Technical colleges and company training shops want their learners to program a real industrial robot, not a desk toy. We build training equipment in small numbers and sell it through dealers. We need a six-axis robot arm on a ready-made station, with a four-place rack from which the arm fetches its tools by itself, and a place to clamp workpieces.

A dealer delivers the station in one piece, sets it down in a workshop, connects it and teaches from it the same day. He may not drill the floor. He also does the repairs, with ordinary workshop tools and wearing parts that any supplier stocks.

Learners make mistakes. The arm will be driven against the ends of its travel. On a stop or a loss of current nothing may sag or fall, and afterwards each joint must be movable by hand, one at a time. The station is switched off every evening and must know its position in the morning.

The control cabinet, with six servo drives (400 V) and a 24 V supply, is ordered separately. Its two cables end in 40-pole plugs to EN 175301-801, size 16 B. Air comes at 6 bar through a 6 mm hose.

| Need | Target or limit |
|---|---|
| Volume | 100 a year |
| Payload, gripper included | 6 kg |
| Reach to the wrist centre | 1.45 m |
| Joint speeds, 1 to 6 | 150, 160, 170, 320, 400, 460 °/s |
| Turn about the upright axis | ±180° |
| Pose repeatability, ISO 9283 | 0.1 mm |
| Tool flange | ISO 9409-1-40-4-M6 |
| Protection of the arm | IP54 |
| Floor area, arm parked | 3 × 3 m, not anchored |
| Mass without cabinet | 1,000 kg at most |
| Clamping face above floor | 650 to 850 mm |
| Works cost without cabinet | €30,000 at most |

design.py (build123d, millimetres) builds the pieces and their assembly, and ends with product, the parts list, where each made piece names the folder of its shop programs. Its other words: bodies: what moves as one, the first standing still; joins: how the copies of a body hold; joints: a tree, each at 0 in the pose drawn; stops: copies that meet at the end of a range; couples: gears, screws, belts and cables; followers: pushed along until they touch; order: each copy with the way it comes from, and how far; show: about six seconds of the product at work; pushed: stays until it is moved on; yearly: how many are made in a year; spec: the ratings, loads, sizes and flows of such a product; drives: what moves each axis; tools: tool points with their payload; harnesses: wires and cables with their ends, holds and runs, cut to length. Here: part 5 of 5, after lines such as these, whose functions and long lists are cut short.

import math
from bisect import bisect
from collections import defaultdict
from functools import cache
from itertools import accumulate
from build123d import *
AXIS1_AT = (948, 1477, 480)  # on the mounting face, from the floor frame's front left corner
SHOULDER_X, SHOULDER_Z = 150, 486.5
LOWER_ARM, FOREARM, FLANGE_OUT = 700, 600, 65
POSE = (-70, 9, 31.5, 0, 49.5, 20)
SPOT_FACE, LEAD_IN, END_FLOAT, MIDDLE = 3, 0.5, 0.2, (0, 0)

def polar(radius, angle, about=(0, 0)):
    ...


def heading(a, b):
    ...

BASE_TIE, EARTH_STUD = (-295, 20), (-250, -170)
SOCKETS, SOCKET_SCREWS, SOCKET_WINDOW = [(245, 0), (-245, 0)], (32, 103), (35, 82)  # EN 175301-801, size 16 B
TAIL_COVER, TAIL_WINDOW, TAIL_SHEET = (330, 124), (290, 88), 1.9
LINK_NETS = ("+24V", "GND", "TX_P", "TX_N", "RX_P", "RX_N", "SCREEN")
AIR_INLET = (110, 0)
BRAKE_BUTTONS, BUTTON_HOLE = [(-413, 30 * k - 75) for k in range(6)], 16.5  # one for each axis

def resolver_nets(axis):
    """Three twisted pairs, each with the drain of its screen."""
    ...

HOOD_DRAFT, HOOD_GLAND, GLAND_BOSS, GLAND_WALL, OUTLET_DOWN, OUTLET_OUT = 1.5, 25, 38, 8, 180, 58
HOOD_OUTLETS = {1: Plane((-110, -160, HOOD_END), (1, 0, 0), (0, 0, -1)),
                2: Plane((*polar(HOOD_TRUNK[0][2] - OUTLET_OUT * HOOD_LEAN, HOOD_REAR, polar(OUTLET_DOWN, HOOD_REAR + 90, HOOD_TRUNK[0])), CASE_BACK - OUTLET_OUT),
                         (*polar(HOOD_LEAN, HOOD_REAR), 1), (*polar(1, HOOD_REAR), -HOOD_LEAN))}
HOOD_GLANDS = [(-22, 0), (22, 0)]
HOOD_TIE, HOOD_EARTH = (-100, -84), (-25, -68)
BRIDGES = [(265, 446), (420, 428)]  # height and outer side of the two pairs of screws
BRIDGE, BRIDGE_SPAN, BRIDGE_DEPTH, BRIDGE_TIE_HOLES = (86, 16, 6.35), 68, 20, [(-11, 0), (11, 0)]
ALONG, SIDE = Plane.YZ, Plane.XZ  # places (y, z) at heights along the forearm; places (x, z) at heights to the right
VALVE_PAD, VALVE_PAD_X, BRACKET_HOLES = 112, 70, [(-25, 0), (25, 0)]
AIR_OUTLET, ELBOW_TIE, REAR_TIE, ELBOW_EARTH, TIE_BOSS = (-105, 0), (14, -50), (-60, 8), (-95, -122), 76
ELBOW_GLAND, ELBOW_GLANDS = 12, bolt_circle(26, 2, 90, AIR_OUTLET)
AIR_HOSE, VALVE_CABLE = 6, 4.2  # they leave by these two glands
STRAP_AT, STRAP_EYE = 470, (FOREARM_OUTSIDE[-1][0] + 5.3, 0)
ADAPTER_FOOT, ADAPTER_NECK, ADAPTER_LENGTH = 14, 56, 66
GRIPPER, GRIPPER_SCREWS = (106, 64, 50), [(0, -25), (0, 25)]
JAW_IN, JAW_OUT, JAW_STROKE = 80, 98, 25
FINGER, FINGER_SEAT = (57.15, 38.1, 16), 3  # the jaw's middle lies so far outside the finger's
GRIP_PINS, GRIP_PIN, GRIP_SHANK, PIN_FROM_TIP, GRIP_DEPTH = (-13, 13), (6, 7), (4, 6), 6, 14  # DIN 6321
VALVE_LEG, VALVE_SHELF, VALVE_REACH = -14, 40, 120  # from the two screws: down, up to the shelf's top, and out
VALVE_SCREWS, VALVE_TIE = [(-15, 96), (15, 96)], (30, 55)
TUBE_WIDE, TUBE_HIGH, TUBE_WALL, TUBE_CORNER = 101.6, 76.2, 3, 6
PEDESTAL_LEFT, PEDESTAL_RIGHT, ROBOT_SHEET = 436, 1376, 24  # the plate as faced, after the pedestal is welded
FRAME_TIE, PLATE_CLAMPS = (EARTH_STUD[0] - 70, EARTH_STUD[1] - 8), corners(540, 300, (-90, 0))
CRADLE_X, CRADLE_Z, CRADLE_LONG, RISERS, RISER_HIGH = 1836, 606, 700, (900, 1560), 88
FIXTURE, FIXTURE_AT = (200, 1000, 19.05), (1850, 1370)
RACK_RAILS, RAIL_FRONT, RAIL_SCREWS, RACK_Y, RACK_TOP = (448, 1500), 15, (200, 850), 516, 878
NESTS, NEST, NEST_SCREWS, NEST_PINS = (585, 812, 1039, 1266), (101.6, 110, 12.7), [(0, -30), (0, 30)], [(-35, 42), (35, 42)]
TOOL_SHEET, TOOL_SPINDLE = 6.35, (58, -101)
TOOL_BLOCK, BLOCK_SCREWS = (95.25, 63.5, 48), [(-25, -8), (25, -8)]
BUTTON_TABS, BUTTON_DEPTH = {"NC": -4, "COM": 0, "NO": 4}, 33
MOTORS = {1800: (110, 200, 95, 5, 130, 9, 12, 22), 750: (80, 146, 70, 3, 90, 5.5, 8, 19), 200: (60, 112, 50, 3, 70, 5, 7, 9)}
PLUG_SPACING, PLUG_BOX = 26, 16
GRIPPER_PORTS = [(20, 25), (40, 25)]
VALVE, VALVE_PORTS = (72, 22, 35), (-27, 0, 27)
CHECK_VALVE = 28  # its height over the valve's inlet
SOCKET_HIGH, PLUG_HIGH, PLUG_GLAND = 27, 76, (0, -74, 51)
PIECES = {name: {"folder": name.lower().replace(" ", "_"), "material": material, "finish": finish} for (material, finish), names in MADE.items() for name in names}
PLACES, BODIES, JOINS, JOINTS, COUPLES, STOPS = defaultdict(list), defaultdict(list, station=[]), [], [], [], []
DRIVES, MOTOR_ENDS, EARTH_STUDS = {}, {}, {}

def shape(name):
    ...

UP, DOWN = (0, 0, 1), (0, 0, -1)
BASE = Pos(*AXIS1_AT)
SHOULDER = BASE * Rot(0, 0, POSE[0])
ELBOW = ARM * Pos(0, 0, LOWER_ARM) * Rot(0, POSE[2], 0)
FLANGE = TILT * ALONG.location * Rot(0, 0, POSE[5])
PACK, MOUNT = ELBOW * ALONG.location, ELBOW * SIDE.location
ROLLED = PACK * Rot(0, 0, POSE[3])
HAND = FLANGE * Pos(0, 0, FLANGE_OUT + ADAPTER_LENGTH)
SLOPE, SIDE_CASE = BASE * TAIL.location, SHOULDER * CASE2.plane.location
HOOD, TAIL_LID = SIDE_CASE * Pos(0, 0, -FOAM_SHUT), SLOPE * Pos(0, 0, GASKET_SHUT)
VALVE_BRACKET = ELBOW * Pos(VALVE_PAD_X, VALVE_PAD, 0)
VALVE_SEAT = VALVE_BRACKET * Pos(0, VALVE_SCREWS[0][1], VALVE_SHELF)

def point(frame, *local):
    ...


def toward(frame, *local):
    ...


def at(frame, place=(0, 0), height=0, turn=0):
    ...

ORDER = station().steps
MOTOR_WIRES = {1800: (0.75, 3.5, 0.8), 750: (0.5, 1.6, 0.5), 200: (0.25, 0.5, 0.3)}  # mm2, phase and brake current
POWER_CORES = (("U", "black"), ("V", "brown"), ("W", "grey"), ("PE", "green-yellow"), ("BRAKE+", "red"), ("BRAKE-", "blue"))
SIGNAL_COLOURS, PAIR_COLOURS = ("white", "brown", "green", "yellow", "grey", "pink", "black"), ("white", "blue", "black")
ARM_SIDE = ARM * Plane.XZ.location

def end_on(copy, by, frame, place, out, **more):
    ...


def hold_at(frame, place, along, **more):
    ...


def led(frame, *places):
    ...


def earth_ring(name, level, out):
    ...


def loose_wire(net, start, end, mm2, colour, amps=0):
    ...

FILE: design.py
def arm_harness():
    poles = {str(k + 1): (5 * (k % 6) - 12.5, 6 * (k // 6) - 18) for k in range(39)} | {"PE": (10, 26)}
    ends = {"air in": end_on("Bulkhead union-1", "fitting", TAIL_LID, (*AIR_INLET, TAIL_SHEET - 14), DOWN),
            "air out": end_on("Check valve-1", "fitting", VALVE_SEAT, (VALVE_PORTS[0], 0, VALVE[2] + CHECK_VALVE), UP),
            "coil": end_on("Valve coil-1", "screw", VALVE_SEAT, (-VALVE[0] / 2 - 40, 0, 25), (-1, 0, 0), row=toward(VALVE_SEAT, *UP), pitch=4),
            "jacket": {"by": "strip", "body": "elbow", **hold_at(ELBOW, (AIR_OUTLET[0], 85, ELBOW_GLANDS[1][1]), (0, 1, 0))},
            "power": end_on("Panel socket-1", "spring", SLOPE, (*SOCKETS[0], 4), DOWN, pins={pole: point(SLOPE, SOCKETS[0][0] + x, y, 4) for pole, (x, y) in poles.items()}),
            "base earth": earth_ring("base", 0, (-1, 0, 0)), "base bond": earth_ring("base", 1, (-1, -1, 0)),
            "shoulder earth": earth_ring("shoulder", 0, (-1, 2, 0)), "shoulder bond": earth_ring("shoulder", 1, (-2, 1, 0)),
            "arm earth": earth_ring("arm", 0, (-1, -3, 0)), "arm bond": earth_ring("arm", 1, (1, -3, 0)), "elbow earth": earth_ring("elbow", 0, (-1, 1, 0))}
    cables = [{"kind": "PU hose 6x4 white", "d": AIR_HOSE, "from": "air in", "to": "air out"},
              {"kind": "2x0.25 PUR robot cable", "d": VALVE_CABLE, "from": "jacket", "to": "coil", "cores": [["VALVE+", "1", "1", "brown", 0.13], ["VALVE-", "2", "2", "blue", 0.13]]}]
    wires = [loose_wire("VALVE+", "power.37", "jacket.1", 0.25, "brown", 0.13), loose_wire("VALVE-", "power.38", "jacket.2", 0.25, "blue", 0.13)]
    for start, end in (("power.PE", "base"), ("base bond.1", "shoulder"), ("shoulder bond.1", "arm"), ("arm bond.1", "elbow")):
        wires.append(loose_wire("PE", start, f"{end} earth.1", 1.5, "green-yellow"))
    for n, (copy, frame, watts) in sorted(MOTOR_ENDS.items()):
        (size, length, *_), (mm2, phase, brake) = MOTORS[watts], MOTOR_WIRES[watts]
        for name, side, round_plug, plug in ((f"motor {n}", 1, "M17 6", "Mini-Fit 2x3"), (f"resolver {n}", -1, "M17 9", "Micro-Fit 2x5")):
            if watts == 1800:
                ends[name] = end_on(copy, round_plug, frame, (size / 2 + PLUG_BOX, side * PLUG_SPACING / 2, 32 - length), UP)
            else:
                ends[name] = end_on(copy, plug, frame, (0, side * PLUG_SPACING / 2, -length), DOWN, row=toward(frame, 1, 0, 0), keyed="by the lead's length and its numbered sleeve")
        ends[f"board {n}"] = {"board": "Measurement board-1", "ref": f"J{n}", "keyed": "by the lead's length and its numbered sleeve"}
        button, seat = f"button {n}", PLACES["Brake button"][n - 1]
        ends[button] = end_on(f"Brake button-{n}", "solder", seat, (0, 0, -BUTTON_DEPTH), DOWN, pins={tab: point(seat, x, 0, -BUTTON_DEPTH) for tab, x in BUTTON_TABS.items()})
        for k, ((net, colour), amps) in enumerate(zip(POWER_CORES, (phase, phase, phase, 0, brake, brake)), 1):
            start = f"power.{6 * n - 6 + k}"
            if net == "BRAKE+":
                wires.append(loose_wire(f"LIFT{n}", start, f"{button}.NC", mm2, colour, amps))
                start = f"{button}.COM"
            wires.append(loose_wire(f"{net}{n}", start, f"motor {n}.{k}", mm2, colour, amps))
        wires.append(loose_wire("RELEASE", f"button {n - 1}.NO" if n > 1 else "power.39", f"{button}.NO", 0.5, "orange", 1.6))
        for first in (1, 4, 7):
            cores = [[net, str(pin), str(pin), colour, 0.03] for pin, (net, colour) in enumerate(zip(resolver_nets(n)[first - 1:], PAIR_COLOURS), first)]
            cables.append({"kind": "2x0.14 screened PTFE robot cable, twisted, with drain", "d": 2.4, "from": f"board {n}", "to": f"resolver {n}", "cores": cores})
    holds = {"tail": hold_at(BASE, (-335, 0, 49), (1, 0, 0)), "buttons": hold_at(BASE, (-372, 0, 74), (1, 0, -1)),
             "base": hold_at(BASE, (BASE_TIE[0], 4, 48), (1, 0, 0), tie="Tie bar 70-1"),
             "hood": hold_at(SIDE_CASE, (HOOD_TIE[0] + 12, HOOD_TIE[1] - 10, -240), (6, 7, 0), tie="Tie bar 150-1"),
             **{f"arm {k}": hold_at(ARM_SIDE, (0, height, side - BRIDGE_DEPTH - BRIDGE[2] - 9), (0, 1, 0), tie=f"Cable bridge-{k}") for k, (height, side) in enumerate(BRIDGES, 1)},
             "elbow": hold_at(ELBOW, (0, ELBOW_TIE[1], 0), (0, 1, 0), tie="Tie bar 90-1"),
             "rear": hold_at(ELBOW, (REAR_TIE[0], REAR_TIE[1] - 14, -42), (-1, 0, 0), tie="Tie bar 130-1")}
    runs = [{"via": ["power", 355, *led(BASE, (-440, -225, 40), (-400, -130, 36), (-385, -35, 44)), "tail"], "cover": "ties"},
            ["power", 270, *led(BASE, (-420, -215, 62)), "base earth"],
            ["tail", 215, *led(BASE, (-352, -30, 60), (-320, -100, 76)), "base bond"],
            ["hood", 220, *led(SIDE_CASE, (-45, -65, -215), (-45, -105, -160), (-48, -112, -125)), "shoulder earth"],
            ["hood", 215, *led(SIDE_CASE, (-50, -62, -215), (-70, -92, -165), (-66, -90, -130)), "shoulder bond"],
            ["arm 2", 210, *led(ARM_SIDE, (-16, 490, 365), (-17, 560, 320)), "arm earth"],
            ["arm 2", 212, *led(ARM_SIDE, (16, 490, 365), (17, 560, 325)), "arm bond"],
            ["rear", 190, *led(ELBOW, (-125, -25, -55), (-140, -70, -68)), "elbow earth"],
            ["air in", 265, *led(BASE, (-445, -112, 28), (-400, -105, 45), (-410, -55, 72), (-390, -10, 66)), "tail"],
            *({"via": [f"board {n}", length, *led(BASE, (-425, 125 - 21 * n, 28), (-395, 135 - 14 * n, 54), (-395, 50 - 4 * n, 56)), "tail"], "cover": "ties"}
              for n, length in enumerate((255, 250, 245, 240, 235, 235), 1)),
            *([f"button {n}", 50 + 0.8 * abs(y), *led(BASE, (x + 8, 0.7 * y, 84)), "buttons"] for n, (x, y) in enumerate(BRAKE_BUTTONS, 1)),
            ["buttons", 50, "tail"], ["tail", 40, "base"]]
    trunk = [["base", 685, *led(BASE, (-130, 0, 34), (-35, 0, 40), (0, 0, 100), (0, 0, 200), (0, 0, 300), (20, 0, 355)), "hood"],
             ["hood", 720, *led(SIDE_CASE, (-20, -22, -205), (0, 0, -125), (0, 0, -30), (0, 0, 60)), *led(ARM_SIDE, (0, 35, 380), (0, 130, 405)), "arm 1"],
             ["arm 1", 160, "arm 2"],
             ["arm 2", 600, *led(ARM_SIDE, (0, 580, 385), (0, 675, 370), (0, LOWER_ARM, 305), (0, LOWER_ARM, 230), (0, LOWER_ARM, 140)), "elbow"]]
    runs += [{"via": via, "cover": "braid"} for via in trunk]
    # Outside the cover each lead runs in a conduit of its own, which its gland and its plug's back shell both clamp and seal.
    outlets = {n: HOOD * wall.location for n, wall in HOOD_OUTLETS.items()}
    holds |= {"fork": hold_at(SIDE_CASE, (-80, -100, -185), (-1, -2, 0)), **{f"fork {n}": hold_at(wall, (0, 0, -50), UP) for n, wall in outlets.items()}}
    runs += [{"via": ["hood", 115, *led(SIDE_CASE, (-58, -66, -212)), "fork"], "cover": "ties"},
             *({"via": ["fork", length, f"fork {n}"], "cover": "ties"} for n, length in enumerate((100, 70), 1))]
    conduits = {"motor 1": (175, (10, 112, 322), (-30, 152, 340)), "resolver 1": (235, (48, 135, 318), (-20, 184, 335)),
                "motor 2": (205, (-85, -64, 403), (-108, -68, 462)), "resolver 2": (280, (-100, -102, 410), (-126, -108, 475), (-100, -72, 512))}
    for k, (name, (length, *way)) in enumerate(conduits.items()):
        gland = f"Gland M{HOOD_GLAND} for 10-{k + 1}"
        holds[f"{name} gland"] = hold_at(outlets[k // 2 + 1], (*HOOD_GLANDS[k % 2], 14), UP, by=gland)
        runs += [[f"fork {name[-1]}", 75, f"{name} gland"], {"via": [f"{name} gland", length, *led(SHOULDER, *way), name], "cover": "conduit 7"}]
        ends[name] |= {"after": gland, "fitted_in_place": True}
    leads = {"motor 3": (255, (-120, 0, -38), (-145, 25, -5), (-105, 45, 26)), "resolver 3": (265, (-125, -5, -42), (-155, 20, -20), (-110, 45, 2)),
             "motor 4": (235, (-110, -25, -52), (-115, -70, -58), (-70, -93, -50)), "resolver 4": (210, (-105, -18, -48), (-112, -50, -50), (-65, -67, -48)),
             "motor 5": (275, (-125, -8, -30), (-160, 5, 25), (-110, 33, 56)), "resolver 5": (255, (-130, -8, -36), (-168, 20, 10), (-115, 55, 42)),
             "motor 6": (205, (-120, -4, -46), (-140, 28, -42), (-100, 51, -36)), "resolver 6": (255, (-120, -22, -52), (-150, 5, -60), (-105, 33, -54))}
    runs += [{"via": ["elbow", 105, *led(ELBOW, (-12, -16, -22)), "rear"], "cover": "braid"},
             *({"via": ["rear", length, *led(ELBOW, *way), name], "cover": "ties"} for name, (length, *way) in leads.items())]
    for name, (x, z), lead in zip(("hose gland", "cable gland"), ELBOW_GLANDS, (AIR_HOSE, VALVE_CABLE)):
        holds[name] = hold_at(ELBOW, (x, VALVE_PAD + 14, z), (0, 1, 0), by=f"Gland M{ELBOW_GLAND} for {lead}-1")
    runs += [["rear", 185, *led(ELBOW, (-100, 10, -28), (-105, 70, 8)), "hose gland", 357, *led(ELBOW, (-100, 175, 35), (-70, 198, 120), (-10, 205, 180), (35, 208, 155)), "air out"],
             ["rear", 130, *led(ELBOW, (-100, 15, -34)), "jacket"], ["jacket", 42, "cable gland", 185, *led(ELBOW, (-100, 175, 10), (-60, 205, 55)), "coil"]]
    return {"name": "Arm", "after": "Cap screw M8x35-1", "ends": ends, "holds": holds, "runs": runs, "cables": cables, "wires": wires}


def link_harness():
    poles = {pole: point(SLOPE, SOCKETS[1][0], 5 * k - 15, 4) for k, pole in enumerate((*"123456", "PE"))}
    ends = {"signal": end_on("Panel socket-2", "spring", SLOPE, (*SOCKETS[1], 4), DOWN, pins=poles), "board": {"board": "Measurement board-1", "ref": "J7"}}
    cores = [[net, pole, str(k + 1), SIGNAL_COLOURS[k], 0.3 if k < 2 else 0.02] for k, (net, pole) in enumerate(zip(LINK_NETS, poles))]
    return {"name": "Link", "after": "Cap screw M8x35-1", "ends": ends, "runs": [["signal", 340, *led(BASE, (-440, 240, 30), (-385, 200, 60), (-425, 140, 70)), "board"]],
            "cables": [{"kind": "6x0.25 screened cable, twisted pairs, with drain", "from": "signal", "to": "board", "cores": cores}]}


def tool_harness():
    """Two tubes wind loosely round the forearm, are tied to its bell, and loop out to the gripper."""
    ends = {}
    for k, (x, port) in enumerate(zip(VALVE_PORTS[1:], GRIPPER_PORTS), 1):
        ends[f"valve {k}"] = end_on(f"Air fitting 4-{k + 2}", "fitting", VALVE_SEAT, (x, 0, VALVE[2] + 18), UP)
        ends[f"gripper {k}"] = end_on(f"Air fitting 4-{k}", "fitting", HAND * SIDE.location, (*port, GRIPPER[1] / 2 + 18), UP)
    holds = {"bracket": hold_at(VALVE_BRACKET, (*VALVE_TIE, VALVE_SHELF + 4), (1, 0, 0), tie="Valve bracket-1"),
             "bell": hold_at(ROLLED, (*STRAP_EYE, STRAP_AT), UP, by="Hose strap-1")}
    coil = [(*polar(120, -35 - 45 * k, (-18, -26)), 235 + 24 * k) for k in range(7)]
    runs = [["bracket", 1020, *led(ELBOW, (160, 165, 25), (205, 145, -25)), *led(PACK, *coil), "bell"]]
    for k in (1, 2):
        runs += [[f"valve {k}", 195 + 20 * k, *led(VALVE_SEAT, (27 * k - 35, -12, 90), (-35, -36, 70), (-30, -41, 20)), "bracket"],
                 ["bell", 800 + 15 * k, *led(ELBOW, (540, 125, -15), (590, 215, -55), (670, 335 + 10 * k, -70), (745, 325 + 10 * k, -100), (720, 160, -160), (680, 70, -175)), f"gripper {k}"]]
    # At the far ends of axes 5 and 6 together the loop would kink; with this gripper on, the program stays short of them
    return {"name": "Tool air", "ends": ends, "holds": holds, "runs": runs,
            "cables": [{"kind": "PU hose 4x2.5 white", "d": 4, "from": f"valve {k}", "to": f"gripper {k}"} for k in (1, 2)]}


def floor_lead(name, start, cable, length, *way):
    """It hangs from the base's tail, and goes on to the cabinet."""
    ends = {"base": start, "floor": {"by": "open", "at": list(way[-1]), "out": [-1, 0, 1]}}
    return {"name": name, "ends": ends, "runs": [["base", length, *map(list, way[:-1]), "floor"]], "cables": [{**cable, "from": "base", "to": "floor"}]}


def hood_plug(n):
    return end_on(f"Panel socket-{n}", "heavy-duty", at(SLOPE, SOCKETS[n - 1], SOCKET_HIGH), PLUG_GLAND, (0, -1, 0), drawn=f"Cable plug-{n}", keyed="coding pins")


HARNESSES = [arm_harness(), link_harness(), tool_harness(),
             {"name": "Frame earth", "ends": {"stud": earth_ring("frame", 0, (-1, 0, 0)), "floor": {"by": "open", "at": [540, 1400, 160], "out": list(UP)}},
              "holds": {"tie": hold_at(BASE, (FRAME_TIE[0], EARTH_STUD[1], -ROBOT_SHEET - 20), (-1, 0, 0), tie="Tie bar 70-2")},
              "runs": [["stud", 65, "tie", 350, "floor"]], "wires": [["PE", "stud.1", "floor.1", "6 mm2 green-yellow"]]},
             floor_lead("Power cable", hood_plug(1), {"kind": "ready-made motor cable, grey", "d": 22}, 510, (265, 1240, 495), (238, 1280, 400), (260, 1330, 280), (340, 1370, 160)),
             floor_lead("Signal cable", hood_plug(2), {"kind": "ready-made signal cable, grey", "d": 16}, 655, (230, 1715, 500), (190, 1660, 440), (220, 1560, 340), (360, 1440, 160)),
             floor_lead("Air supply", end_on("Bulkhead union-1", "fitting", TAIL_LID, (*AIR_INLET, TAIL_SHEET + 16), UP), {"kind": "PU hose 6x4 white", "d": 6}, 815,
                        (370, 1380, 620), (285, 1450, 615), (180, 1480, 550), (135, 1500, 440), (160, 1500, 320), (300, 1500, 160))]

if __name__ == "__main__":
    assembly = Compound(children=[
        *[place * shape("Long end rail") for place in PLACES["Long end rail"]],  # Long end rail
        *[place * shape("Short end rail") for place in PLACES["Short end rail"]],  # Short end rail
        *[place * shape("Side rail") for place in PLACES["Side rail"]],  # Side rail
        *[place * shape("Cross member") for place in PLACES["Cross member"]],  # Cross member
        *[place * shape("Long member") for place in PLACES["Long member"]],  # Long member
        *[place * shape("Brace") for place in PLACES["Brace"]],  # Brace
        *[place * shape("Gusset") for place in PLACES["Gusset"]],  # Gusset
        *[place * shape("Foot stub") for place in PLACES["Foot stub"]],  # Foot stub
        *[place * shape("Foot plate") for place in PLACES["Foot plate"]],  # Foot plate
        *[place * shape("Table leg") for place in PLACES["Table leg"]],  # Table leg
        *[place * shape("Table apron") for place in PLACES["Table apron"]],  # Table apron
        *[place * shape("Robot plate") for place in PLACES["Robot plate"]],  # Robot plate
        *[place * shape("Pedestal rail") for place in PLACES["Pedestal rail"]],  # Pedestal rail
        *[place * shape("Pedestal side rail") for place in PLACES["Pedestal side rail"]],  # Pedestal side rail
        *[place * shape("Pedestal leg") for place in PLACES["Pedestal leg"]],  # Pedestal leg
        *[place * shape("Table top") for place in PLACES["Table top"]],  # Table top
        *[place * shape("Stand leg") for place in PLACES["Stand leg"]],  # Stand leg
        *[place * shape("Stand plate") for place in PLACES["Stand plate"]],  # Stand plate
        *[place * shape("Side housing shell") for place in PLACES["Side housing shell"]],  # Side housing shell
        *[place * shape("Side housing face") for place in PLACES["Side housing face"]],  # Side housing face
        *[place * shape("Cradle prop") for place in PLACES["Cradle prop"]],  # Cradle prop
        *[place * shape("Prop gusset") for place in PLACES["Prop gusset"]],  # Prop gusset
        *[place * shape("Cradle beam") for place in PLACES["Cradle beam"]],  # Cradle beam
        *[place * shape("Riser") for place in PLACES["Riser"]],  # Riser
        *[place * shape("Foot pad") for place in PLACES["Foot pad"]],  # Foot pad
        *[place * shape("Button screw M6x8") for place in PLACES["Button screw M6x8"]],  # Button screw M6x8
        *[place * shape("Guide sleeve") for place in PLACES["Guide sleeve"]],  # Guide sleeve
        *[place * shape("Shoulder housing") for place in PLACES["Shoulder housing"]],  # Shoulder housing
        *[place * shape("Bottom gear cover") for place in PLACES["Bottom gear cover"]],  # Bottom gear cover
        *[place * shape("First shaft") for place in PLACES["First shaft"]],  # First shaft
        *[place * shape("Key 8x16") for place in PLACES["Key 8x16"]],  # Key 8x16
        *[place * shape("First wheel") for place in PLACES["First wheel"]],  # First wheel
        *[place * shape("Bearing 6204 outer ring") for place in PLACES["Bearing 6204 outer ring"]],  # Bearing 6204 outer ring
        *[place * shape("Bearing 6204 inner ring") for place in PLACES["Bearing 6204 inner ring"]],  # Bearing 6204 inner ring
        *[place * shape("Second shaft") for place in PLACES["Second shaft"]],  # Second shaft
        *[place * shape("Second wheel") for place in PLACES["Second wheel"]],  # Second wheel
        *[place * shape("Bearing NUP205 outer ring") for place in PLACES["Bearing NUP205 outer ring"]],  # Bearing NUP205 outer ring
        *[place * shape("Bearing NUP205 inner ring") for place in PLACES["Bearing NUP205 inner ring"]],  # Bearing NUP205 inner ring
        *[place * shape("Eccentric cup") for place in PLACES["Eccentric cup"]],  # Eccentric cup
        *[place * shape("Bearing main outer ring") for place in PLACES["Bearing main outer ring"]],  # Bearing main outer ring
        *[place * shape("Bearing main inner ring") for place in PLACES["Bearing main inner ring"]],  # Bearing main inner ring
        *[place * shape("O-ring 219") for place in PLACES["O-ring 219"]],  # O-ring 219
        *[place * shape("Output gear") for place in PLACES["Output gear"]],  # Output gear
        *[place * shape("Shim 150x168") for place in PLACES["Shim 150x168"]],  # Shim 150x168
        *[place * shape("Seal sleeve") for place in PLACES["Seal sleeve"]],  # Seal sleeve
        *[place * shape("Lip seal 170x200") for place in PLACES["Lip seal 170x200"]],  # Lip seal 170x200
        *[place * shape("Lip seal 60x80") for place in PLACES["Lip seal 60x80"]],  # Lip seal 60x80
        *[place * shape("Dowel 8x24") for place in PLACES["Dowel 8x24"]],  # Dowel 8x24
        *[place * shape("Diamond dowel 8x24") for place in PLACES["Diamond dowel 8x24"]],  # Diamond dowel 8x24
        *[place * shape("Cap screw M8x25") for place in PLACES["Cap screw M8x25"]],  # Cap screw M8x25
        *[place * shape("Washer M8") for place in PLACES["Washer M8"]],  # Washer M8
        *[place * shape("Bolt M8x25") for place in PLACES["Bolt M8x25"]],  # Bolt M8x25
        *[place * shape("Cable tube") for place in PLACES["Cable tube"]],  # Cable tube
        *[place * shape("Cable bush 51") for place in PLACES["Cable bush 51"]],  # Cable bush 51
        *[place * shape("Oil plug") for place in PLACES["Oil plug"]],  # Oil plug
        *[place * shape("Side gear cover") for place in PLACES["Side gear cover"]],  # Side gear cover
        *[place * shape("Motor 1800 W stator") for place in PLACES["Motor 1800 W stator"]],  # Motor 1800 W stator
        *[place * shape("Motor 1800 W brake") for place in PLACES["Motor 1800 W brake"]],  # Motor 1800 W brake
        *[place * shape("Motor 1800 W resolver") for place in PLACES["Motor 1800 W resolver"]],  # Motor 1800 W resolver
        *[place * shape("Motor 1800 W pinion rotor") for place in PLACES["Motor 1800 W pinion rotor"]],  # Motor 1800 W pinion rotor
        *[place * shape("Stop pin") for place in PLACES["Stop pin"]],  # Stop pin
        *[place * shape("Dowel 16x36") for place in PLACES["Dowel 16x36"]],  # Dowel 16x36
        *[place * shape("Stop post") for place in PLACES["Stop post"]],  # Stop post
        *[place * shape("Cap screw M16x55") for place in PLACES["Cap screw M16x55"]],  # Cap screw M16x55
        *[place * shape("Stop buffer 40") for place in PLACES["Stop buffer 40"]],  # Stop buffer 40
        *[place * shape("Tie bar 150") for place in PLACES["Tie bar 150"]],  # Tie bar 150
        *[place * shape("Double earth stud") for place in PLACES["Double earth stud"]],  # Double earth stud
        *[place * shape("Base") for place in PLACES["Base"]],  # Base
        *[place * shape("Tie bar 70") for place in PLACES["Tie bar 70"]],  # Tie bar 70
        *[place * shape("Panel socket") for place in PLACES["Panel socket"]],  # Panel socket
        *[place * shape("Cap screw M4x12") for place in PLACES["Cap screw M4x12"]],  # Cap screw M4x12
        *[place * shape("Flush plug") for place in PLACES["Flush plug"]],  # Flush plug
        *[place * shape("Brake button") for place in PLACES["Brake button"]],  # Brake button
        *[place * shape("Brake button nut") for place in PLACES["Brake button nut"]],  # Brake button nut
        *[place * shape("Stop pad") for place in PLACES["Stop pad"]],  # Stop pad
        *[place * shape("Cap screw M6x50") for place in PLACES["Cap screw M6x50"]],  # Cap screw M6x50
        *[place * shape("Stop dog") for place in PLACES["Stop dog"]],  # Stop dog
        *[place * shape("Shoulder screw") for place in PLACES["Shoulder screw"]],  # Shoulder screw
        *[place * shape("Washer ring") for place in PLACES["Washer ring"]],  # Washer ring
        *[place * shape("Cap screw M8x45") for place in PLACES["Cap screw M8x45"]],  # Cap screw M8x45
        *[place * shape("Lower arm") for place in PLACES["Lower arm"]],  # Lower arm
        *[place * shape("Cable bridge") for place in PLACES["Cable bridge"]],  # Cable bridge
        *[place * shape("Cap screw M6x25") for place in PLACES["Cap screw M6x25"]],  # Cap screw M6x25
        *[place * shape("Damper") for place in PLACES["Damper"]],  # Damper
        *[place * shape("Elbow housing") for place in PLACES["Elbow housing"]],  # Elbow housing
        *[place * shape("Tie bar 90") for place in PLACES["Tie bar 90"]],  # Tie bar 90
        *[place * shape("Tie bar 130") for place in PLACES["Tie bar 130"]],  # Tie bar 130
        *[place * shape("Earth stud") for place in PLACES["Earth stud"]],  # Earth stud
        *[place * shape("Reducer mount") for place in PLACES["Reducer mount"]],  # Reducer mount
        *[place * shape("Elbow cable tube") for place in PLACES["Elbow cable tube"]],  # Elbow cable tube
        *[place * shape("Cable bush 35") for place in PLACES["Cable bush 35"]],  # Cable bush 35
        *[place * shape("Elbow stop pin") for place in PLACES["Elbow stop pin"]],  # Elbow stop pin
        *[place * shape("Stop buffer 50") for place in PLACES["Stop buffer 50"]],  # Stop buffer 50
        *[place * shape("Motor 750 W stator") for place in PLACES["Motor 750 W stator"]],  # Motor 750 W stator
        *[place * shape("Motor 750 W brake") for place in PLACES["Motor 750 W brake"]],  # Motor 750 W brake
        *[place * shape("Motor 750 W resolver") for place in PLACES["Motor 750 W resolver"]],  # Motor 750 W resolver
        *[place * shape("Motor 750 W pinion rotor") for place in PLACES["Motor 750 W pinion rotor"]],  # Motor 750 W pinion rotor
        *[place * shape("Cap screw M5x16") for place in PLACES["Cap screw M5x16"]],  # Cap screw M5x16
        *[place * shape("Dowel 6x16") for place in PLACES["Dowel 6x16"]],  # Dowel 6x16
        *[place * shape("Diamond dowel 6x16") for place in PLACES["Diamond dowel 6x16"]],  # Diamond dowel 6x16
        *[place * shape("Cap screw M6x70") for place in PLACES["Cap screw M6x70"]],  # Cap screw M6x70
        *[place * shape("Reducer case") for place in PLACES["Reducer case"]],  # Reducer case
        *[place * shape("Reducer output") for place in PLACES["Reducer output"]],  # Reducer output
        *[place * shape("Reducer input") for place in PLACES["Reducer input"]],  # Reducer input
        *[place * shape("Cap screw M6x30") for place in PLACES["Cap screw M6x30"]],  # Cap screw M6x30
        *[place * shape("Gear case") for place in PLACES["Gear case"]],  # Gear case
        *[place * shape("Bearing 71820 outer ring") for place in PLACES["Bearing 71820 outer ring"]],  # Bearing 71820 outer ring
        *[place * shape("Bearing 71820 inner ring") for place in PLACES["Bearing 71820 inner ring"]],  # Bearing 71820 inner ring
        *[place * shape("Lip seal 110x130") for place in PLACES["Lip seal 110x130"]],  # Lip seal 110x130
        *[place * shape("Bearing 6900 outer ring") for place in PLACES["Bearing 6900 outer ring"]],  # Bearing 6900 outer ring
        *[place * shape("Bearing 6900 inner ring") for place in PLACES["Bearing 6900 inner ring"]],  # Bearing 6900 inner ring
        *[place * shape("Forearm tube") for place in PLACES["Forearm tube"]],  # Forearm tube
        *[place * shape("Forearm sleeve") for place in PLACES["Forearm sleeve"]],  # Forearm sleeve
        *[place * shape("Lip seal 22x28") for place in PLACES["Lip seal 22x28"]],  # Lip seal 22x28
        *[place * shape("Bearing 6804 outer ring") for place in PLACES["Bearing 6804 outer ring"]],  # Bearing 6804 outer ring
        *[place * shape("Bearing 6804 inner ring") for place in PLACES["Bearing 6804 inner ring"]],  # Bearing 6804 inner ring
        *[place * shape("Bearing keeper") for place in PLACES["Bearing keeper"]],  # Bearing keeper
        *[place * shape("Button screw M4x10") for place in PLACES["Button screw M4x10"]],  # Button screw M4x10
        *[place * shape("Shim 100x108") for place in PLACES["Shim 100x108"]],  # Shim 100x108
        *[place * shape("Roll wheel") for place in PLACES["Roll wheel"]],  # Roll wheel
        *[place * shape("Cap screw M5x20") for place in PLACES["Cap screw M5x20"]],  # Cap screw M5x20
        *[place * shape("Roll shaft") for place in PLACES["Roll shaft"]],  # Roll shaft
        *[place * shape("Key 4x12") for place in PLACES["Key 4x12"]],  # Key 4x12
        *[place * shape("Roll idler") for place in PLACES["Roll idler"]],  # Roll idler
        *[place * shape("Outer shaft") for place in PLACES["Outer shaft"]],  # Outer shaft
        *[place * shape("Lip seal 8x14") for place in PLACES["Lip seal 8x14"]],  # Lip seal 8x14
        *[place * shape("Gear plate") for place in PLACES["Gear plate"]],  # Gear plate
        *[place * shape("Wave spring") for place in PLACES["Wave spring"]],  # Wave spring
        *[place * shape("Lip seal 20x28") for place in PLACES["Lip seal 20x28"]],  # Lip seal 20x28
        *[place * shape("Bracket post") for place in PLACES["Bracket post"]],  # Bracket post
        *[place * shape("Dowel 6x30") for place in PLACES["Dowel 6x30"]],  # Dowel 6x30
        *[place * shape("Diamond dowel 6x30") for place in PLACES["Diamond dowel 6x30"]],  # Diamond dowel 6x30
        *[place * shape("Motor 200 W stator") for place in PLACES["Motor 200 W stator"]],  # Motor 200 W stator
        *[place * shape("Motor 200 W brake") for place in PLACES["Motor 200 W brake"]],  # Motor 200 W brake
        *[place * shape("Motor 200 W resolver") for place in PLACES["Motor 200 W resolver"]],  # Motor 200 W resolver
        *[place * shape("Motor 200 W pinion rotor") for place in PLACES["Motor 200 W pinion rotor"]],  # Motor 200 W pinion rotor
        *[place * shape("Cap screw M4x16") for place in PLACES["Cap screw M4x16"]],  # Cap screw M4x16
        *[place * shape("Inner shaft") for place in PLACES["Inner shaft"]],  # Inner shaft
        *[place * shape("Key 2x10") for place in PLACES["Key 2x10"]],  # Key 2x10
        *[place * shape("Inner pinion") for place in PLACES["Inner pinion"]],  # Inner pinion
        *[place * shape("Pulley 36T bore 20") for place in PLACES["Pulley 36T bore 20"]],  # Pulley 36T bore 20
        *[place * shape("Set screw") for place in PLACES["Set screw"]],  # Set screw
        *[place * shape("Key 2x16") for place in PLACES["Key 2x16"]],  # Key 2x16

        *[place * shape("Pulley 36T bore 8") for place in PLACES["Pulley 36T bore 8"]],  # Pulley 36T bore 8
        *[place * shape("Motor bracket") for place in PLACES["Motor bracket"]],  # Motor bracket
        *[place * shape("Bearing 608 outer ring") for place in PLACES["Bearing 608 outer ring"]],  # Bearing 608 outer ring
        *[place * shape("Bearing 608 inner ring") for place in PLACES["Bearing 608 inner ring"]],  # Bearing 608 inner ring
        *[place * shape("Motor 200 W rotor") for place in PLACES["Motor 200 W rotor"]],  # Motor 200 W rotor
        *[place * shape("Nut plate") for place in PLACES["Nut plate"]],  # Nut plate
        *[place * shape("Cap screw M4x20") for place in PLACES["Cap screw M4x20"]],  # Cap screw M4x20
        *[place * shape("Key 3x32") for place in PLACES["Key 3x32"]],  # Key 3x32
        *[place * shape("Pulley 16T bore 9") for place in PLACES["Pulley 16T bore 9"]],  # Pulley 16T bore 9
        *[place * shape("Belt") for place in PLACES["Belt"]],  # Belt
        *[place * shape("End washer M5") for place in PLACES["End washer M5"]],  # End washer M5
        *[place * shape("Button screw M5x12") for place in PLACES["Button screw M5x12"]],  # Button screw M5x12
        *[place * shape("Dowel 6x20") for place in PLACES["Dowel 6x20"]],  # Dowel 6x20
        *[place * shape("Diamond dowel 6x20") for place in PLACES["Diamond dowel 6x20"]],  # Diamond dowel 6x20
        *[place * shape("Wrist fork") for place in PLACES["Wrist fork"]],  # Wrist fork
        *[place * shape("Bevel pinion 5") for place in PLACES["Bevel pinion 5"]],  # Bevel pinion 5
        *[place * shape("Needle bearing HK1312") for place in PLACES["Needle bearing HK1312"]],  # Needle bearing HK1312
        *[place * shape("Shim 10x13") for place in PLACES["Shim 10x13"]],  # Shim 10x13
        *[place * shape("Bearing 6000 outer ring") for place in PLACES["Bearing 6000 outer ring"]],  # Bearing 6000 outer ring
        *[place * shape("Bearing 6000 inner ring") for place in PLACES["Bearing 6000 inner ring"]],  # Bearing 6000 inner ring
        *[place * shape("Bearing retainer") for place in PLACES["Bearing retainer"]],  # Bearing retainer
        *[place * shape("Wrist spacer") for place in PLACES["Wrist spacer"]],  # Wrist spacer
        *[place * shape("Key 3x10") for place in PLACES["Key 3x10"]],  # Key 3x10
        *[place * shape("Wrist wheel") for place in PLACES["Wrist wheel"]],  # Wrist wheel
        *[place * shape("End washer M4") for place in PLACES["End washer M4"]],  # End washer M4
        *[place * shape("Button screw M4x8") for place in PLACES["Button screw M4x8"]],  # Button screw M4x8
        *[place * shape("Bevel pinion 6") for place in PLACES["Bevel pinion 6"]],  # Bevel pinion 6
        *[place * shape("Lip seal 45x52") for place in PLACES["Lip seal 45x52"]],  # Lip seal 45x52
        *[place * shape("Bearing 6809 outer ring") for place in PLACES["Bearing 6809 outer ring"]],  # Bearing 6809 outer ring
        *[place * shape("Bearing 6809 inner ring") for place in PLACES["Bearing 6809 inner ring"]],  # Bearing 6809 inner ring
        *[place * shape("Shim 45x50") for place in PLACES["Shim 45x50"]],  # Shim 45x50
        *[place * shape("Tilt housing") for place in PLACES["Tilt housing"]],  # Tilt housing
        *[place * shape("Hollow trunnion") for place in PLACES["Hollow trunnion"]],  # Hollow trunnion
        *[place * shape("Needle bearing HK1812") for place in PLACES["Needle bearing HK1812"]],  # Needle bearing HK1812
        *[place * shape("Cross shaft") for place in PLACES["Cross shaft"]],  # Cross shaft
        *[place * shape("Bearing 6902 outer ring") for place in PLACES["Bearing 6902 outer ring"]],  # Bearing 6902 outer ring
        *[place * shape("Bearing 6902 inner ring") for place in PLACES["Bearing 6902 inner ring"]],  # Bearing 6902 inner ring
        *[place * shape("Shim 15x21") for place in PLACES["Shim 15x21"]],  # Shim 15x21
        *[place * shape("Key 5x10") for place in PLACES["Key 5x10"]],  # Key 5x10
        *[place * shape("Trunnion keeper") for place in PLACES["Trunnion keeper"]],  # Trunnion keeper
        *[place * shape("Cap screw M4x45") for place in PLACES["Cap screw M4x45"]],  # Cap screw M4x45
        *[place * shape("Mitre gear") for place in PLACES["Mitre gear"]],  # Mitre gear
        *[place * shape("Drive trunnion") for place in PLACES["Drive trunnion"]],  # Drive trunnion
        *[place * shape("Crown gear 5") for place in PLACES["Crown gear 5"]],  # Crown gear 5
        *[place * shape("Dowel 5x40") for place in PLACES["Dowel 5x40"]],  # Dowel 5x40
        *[place * shape("Cap screw M4x40") for place in PLACES["Cap screw M4x40"]],  # Cap screw M4x40
        *[place * shape("Crown gear 6") for place in PLACES["Crown gear 6"]],  # Crown gear 6
        *[place * shape("Flange shaft") for place in PLACES["Flange shaft"]],  # Flange shaft
        *[place * shape("Lip seal 30x42") for place in PLACES["Lip seal 30x42"]],  # Lip seal 30x42
        *[place * shape("Flange ring") for place in PLACES["Flange ring"]],  # Flange ring
        *[place * shape("Bearing 71905 outer ring") for place in PLACES["Bearing 71905 outer ring"]],  # Bearing 71905 outer ring
        *[place * shape("Bearing 71905 inner ring") for place in PLACES["Bearing 71905 inner ring"]],  # Bearing 71905 inner ring
        *[place * shape("Shim 15x30") for place in PLACES["Shim 15x30"]],  # Shim 15x30
        *[place * shape("Cap screw M3x16") for place in PLACES["Cap screw M3x16"]],  # Cap screw M3x16
        *[place * shape("Wrist cover") for place in PLACES["Wrist cover"]],  # Wrist cover
        *[place * shape("O-ring 81") for place in PLACES["O-ring 81"]],  # O-ring 81
        *[place * shape("Cap screw M8x30") for place in PLACES["Cap screw M8x30"]],  # Cap screw M8x30
        *[place * shape("Gland M12 for 6") for place in PLACES["Gland M12 for 6"]],  # Gland M12 for 6
        *[place * shape("Gland M12 for 4.2") for place in PLACES["Gland M12 for 4.2"]],  # Gland M12 for 4.2
        *[place * shape("Valve bracket") for place in PLACES["Valve bracket"]],  # Valve bracket
        *[place * shape("Cap screw M6x16") for place in PLACES["Cap screw M6x16"]],  # Cap screw M6x16
        *[place * shape("Valve") for place in PLACES["Valve"]],  # Valve
        *[place * shape("Valve coil") for place in PLACES["Valve coil"]],  # Valve coil
        *[place * shape("Lock nut M4") for place in PLACES["Lock nut M4"]],  # Lock nut M4
        *[place * shape("Lip seal 42x64") for place in PLACES["Lip seal 42x64"]],  # Lip seal 42x64
        *[place * shape("Cap screw M8x35") for place in PLACES["Cap screw M8x35"]],  # Cap screw M8x35
        *[place * shape("Cover gasket") for place in PLACES["Cover gasket"]],  # Cover gasket
        *[place * shape("Foot seal") for place in PLACES["Foot seal"]],  # Foot seal
        *[place * shape("Cable cover") for place in PLACES["Cable cover"]],  # Cable cover
        *[place * shape("Cap screw M6x18") for place in PLACES["Cap screw M6x18"]],  # Cap screw M6x18
        *[place * shape("Gland M25 for 10") for place in PLACES["Gland M25 for 10"]],  # Gland M25 for 10
        *[place * shape("Lower hub cap") for place in PLACES["Lower hub cap"]],  # Lower hub cap
        *[place * shape("O-ring 143") for place in PLACES["O-ring 143"]],  # O-ring 143
        *[place * shape("Upper hub cap") for place in PLACES["Upper hub cap"]],  # Upper hub cap
        *[place * shape("O-ring 121") for place in PLACES["O-ring 121"]],  # O-ring 121
        *[place * shape("Rear gasket") for place in PLACES["Rear gasket"]],  # Rear gasket
        *[place * shape("Rear cover") for place in PLACES["Rear cover"]],  # Rear cover
        *[place * shape("Tail gasket") for place in PLACES["Tail gasket"]],  # Tail gasket
        *[place * shape("Tail cover") for place in PLACES["Tail cover"]],  # Tail cover
        *[place * shape("Board standoff") for place in PLACES["Board standoff"]],  # Board standoff
        *[place * shape("Cap screw M3x5") for place in PLACES["Cap screw M3x5"]],  # Cap screw M3x5
        *[place * shape("Measurement board") for place in PLACES["Measurement board"]],  # Measurement board
        *[place * shape("Bulkhead union") for place in PLACES["Bulkhead union"]],  # Bulkhead union
        *[place * shape("Bulkhead nut") for place in PLACES["Bulkhead nut"]],  # Bulkhead nut
        *[place * shape("Button screw M5x10") for place in PLACES["Button screw M5x10"]],  # Button screw M5x10
        *[place * shape("Bottom gasket") for place in PLACES["Bottom gasket"]],  # Bottom gasket
        *[place * shape("Bottom plate") for place in PLACES["Bottom plate"]],  # Bottom plate
        *[place * shape("Button screw M5x8") for place in PLACES["Button screw M5x8"]],  # Button screw M5x8
        *[place * shape("Washer M16") for place in PLACES["Washer M16"]],  # Washer M16
        *[place * shape("Bolt M16x65") for place in PLACES["Bolt M16x65"]],  # Bolt M16x65
        *[place * shape("Rack beam") for place in PLACES["Rack beam"]],  # Rack beam
        *[place * shape("Slot nut") for place in PLACES["Slot nut"]],  # Slot nut
        *[place * shape("Rack beam cap") for place in PLACES["Rack beam cap"]],  # Rack beam cap
        *[place * shape("Rack post") for place in PLACES["Rack post"]],  # Rack post
        *[place * shape("Corner bracket") for place in PLACES["Corner bracket"]],  # Corner bracket
        *[place * shape("Button screw M8x16") for place in PLACES["Button screw M8x16"]],  # Button screw M8x16
        *[place * shape("Rack rail") for place in PLACES["Rack rail"]],  # Rack rail
        *[place * shape("Rack rail cap") for place in PLACES["Rack rail cap"]],  # Rack rail cap
        *[place * shape("Tool nest") for place in PLACES["Tool nest"]],  # Tool nest
        *[place * shape("Button screw M8x20") for place in PLACES["Button screw M8x20"]],  # Button screw M8x20
        *[place * shape("Tool plate") for place in PLACES["Tool plate"]],  # Tool plate
        *[place * shape("Tool block") for place in PLACES["Tool block"]],  # Tool block
        *[place * shape("Locating bush") for place in PLACES["Locating bush"]],  # Locating bush
        *[place * shape("Cap screw M5x30") for place in PLACES["Cap screw M5x30"]],  # Cap screw M5x30
        *[place * shape("Pusher") for place in PLACES["Pusher"]],  # Pusher
        *[place * shape("Rubber tip") for place in PLACES["Rubber tip"]],  # Rubber tip
        *[place * shape("Pen holder") for place in PLACES["Pen holder"]],  # Pen holder
        *[place * shape("Pen tip") for place in PLACES["Pen tip"]],  # Pen tip
        *[place * shape("Pen collar") for place in PLACES["Pen collar"]],  # Pen collar
        *[place * shape("Pen knob") for place in PLACES["Pen knob"]],  # Pen knob
        *[place * shape("Fixture plate") for place in PLACES["Fixture plate"]],  # Fixture plate
        *[place * shape("Button screw M8x30") for place in PLACES["Button screw M8x30"]],  # Button screw M8x30
        *[place * shape("Toggle clamp") for place in PLACES["Toggle clamp"]],  # Toggle clamp
        *[place * shape("Toggle handle") for place in PLACES["Toggle handle"]],  # Toggle handle
        *[place * shape("Cap screw M5x12") for place in PLACES["Cap screw M5x12"]],  # Cap screw M5x12
        *[place * shape("Tool adapter") for place in PLACES["Tool adapter"]],  # Tool adapter
        *[place * shape("Cap screw M6x22") for place in PLACES["Cap screw M6x22"]],  # Cap screw M6x22
        *[place * shape("Gripper body") for place in PLACES["Gripper body"]],  # Gripper body
        *[place * shape("Gripper jaw") for place in PLACES["Gripper jaw"]],  # Gripper jaw
        *[place * shape("Air fitting 4") for place in PLACES["Air fitting 4"]],  # Air fitting 4
        *[place * shape("Check valve") for place in PLACES["Check valve"]],  # Check valve
        *[place * shape("Hose strap") for place in PLACES["Hose strap"]],  # Hose strap
        *[place * shape("Finger") for place in PLACES["Finger"]],  # Finger
        *[place * shape("Dowel 3x10") for place in PLACES["Dowel 3x10"]],  # Dowel 3x10
        *[place * shape("Diamond dowel 3x10") for place in PLACES["Diamond dowel 3x10"]],  # Diamond dowel 3x10
        *[place * shape("Locating pin") for place in PLACES["Locating pin"]],  # Locating pin
        *[place * shape("Diamond pin") for place in PLACES["Diamond pin"]],  # Diamond pin
        *[place * shape("Cable plug") for place in PLACES["Cable plug"]],  # Cable plug
    ])

# Torque at the joint, rated and peak in N m, and speed: motor x ratio x efficiency, within what the gears bear.
RATINGS = {1: (720, 900, 150), 2: (720, 1400, 160), 3: (230, 500, 170), 4: (30, 60, 320), 5: (20, 32, 400), 6: (8, 12, 460)}
FINGER_TIPS, GRIP = FLANGE_OUT + ADAPTER_LENGTH + GRIPPER[2] + 1 + FINGER[2], (JAW_IN + JAW_OUT - FINGER[0] - TOOL_BLOCK[0]) / 2 - FINGER_SEAT
BLOCK_AT, BLOCK_TOP = (NESTS[1], RACK_Y + BLOCK_SCREWS[0][1]), RACK_TOP + NEST[2] + TOOL_SHEET + TOOL_BLOCK[2]


def hand_over(place, height, turn=0):
    """The move that brings the finger tips, pointing down, to a height over a place."""
    swing = heading(AXIS1_AT, place)
    out, up = math.dist(AXIS1_AT[:2], place) - SHOULDER_X, height + FINGER_TIPS - AXIS1_AT[2] - SHOULDER_Z
    span = math.hypot(out, up)
    lean = 90 - heading(MIDDLE, (out, up)) - math.degrees(math.acos((LOWER_ARM ** 2 + span ** 2 - FOREARM ** 2) / (2 * LOWER_ARM * span)))
    bend = math.degrees(math.asin((LOWER_ARM ** 2 + FOREARM ** 2 - span ** 2) / (2 * LOWER_ARM * FOREARM)))
    angles = swing, lean, bend, 0, 90 - lean - bend, swing + 90 - turn
    return {f"axis {n}": round(angle - drawn, 4) for n, (angle, drawn) in enumerate(zip(angles, POSE), 1)}


def jaws(stroke):
    return dict.fromkeys(("right jaw", "left jaw"), round(stroke, 2))


product = {
    "name": "Six-axis arm on a training station",
    "yearly": 100,
    "pieces": PIECES,
    "bodies": dict(BODIES),
    "joins": JOINS,
    "joints": sorted(JOINTS, key=lambda joint: joint["name"] if joint["name"].startswith("axis") else "other"),
    "stops": STOPS,
    "couples": COUPLES,
    "followers": [{"joint": "stop dog", "between": ["Stop dog-1", "Stop pin-1"], "pushed": True}],
    "drives": [*({"joint": f"axis {n}", "by": DRIVES[n], "rated": rated, "peak": peak, "speed": speed, "brake": True, **({"with": f"axis {n - 1}"} if n > 4 else {})}
                 for n, (rated, peak, speed) in RATINGS.items()),
               *({"joint": jaw, "by": ["Gripper body-1", f"Gripper jaw-{k}"], "rated": 90, "peak": 105, "speed": 100} for k, jaw in enumerate(("right jaw", "left jaw"), 1))],
    "tools": [{"on": "Flange shaft-1", "at": point(FLANGE, 0, 0, FLANGE_OUT), "payload_kg": 6}],
    "harnesses": HARNESSES,
    "order": ORDER,
    "show": [{"move": hand_over(BLOCK_AT, BLOCK_TOP + 90), "seconds": 0.9},
             {"move": hand_over(BLOCK_AT, BLOCK_TOP - GRIP_DEPTH), "seconds": 0.5},
             {"move": jaws(GRIP), "seconds": 0.3},
             {"move": jaws(0), "seconds": 0.3},
             {"move": hand_over(BLOCK_AT, BLOCK_TOP + 120), "seconds": 0.5},
             {"move": {"axis 1": 20, "axis 2": 0, "axis 3": -25, "axis 4": 90, "axis 5": -70, "axis 6": 120}, "seconds": 1.2},
             {"move": hand_over(FIXTURE_AT, CRADLE_Z + TUBE_WIDE / 2 + RISER_HIGH + FIXTURE[2] + 30, -90), "seconds": 1.2},
             {"move": jaws(20), "seconds": 0.3},
             {"move": {**{f"axis {n}": 0 for n in RATINGS}, **jaws(0)}, "seconds": 1.2}],
    # The arm weighs 250 kg; frame, table, rack and tools are estimated at 560 kg.
    "spec": {"grams": 810000, "volts": 400, "watts": 600, "ip": 54, "mates": [["Flange shaft-1", "PCD 40"]]},
}
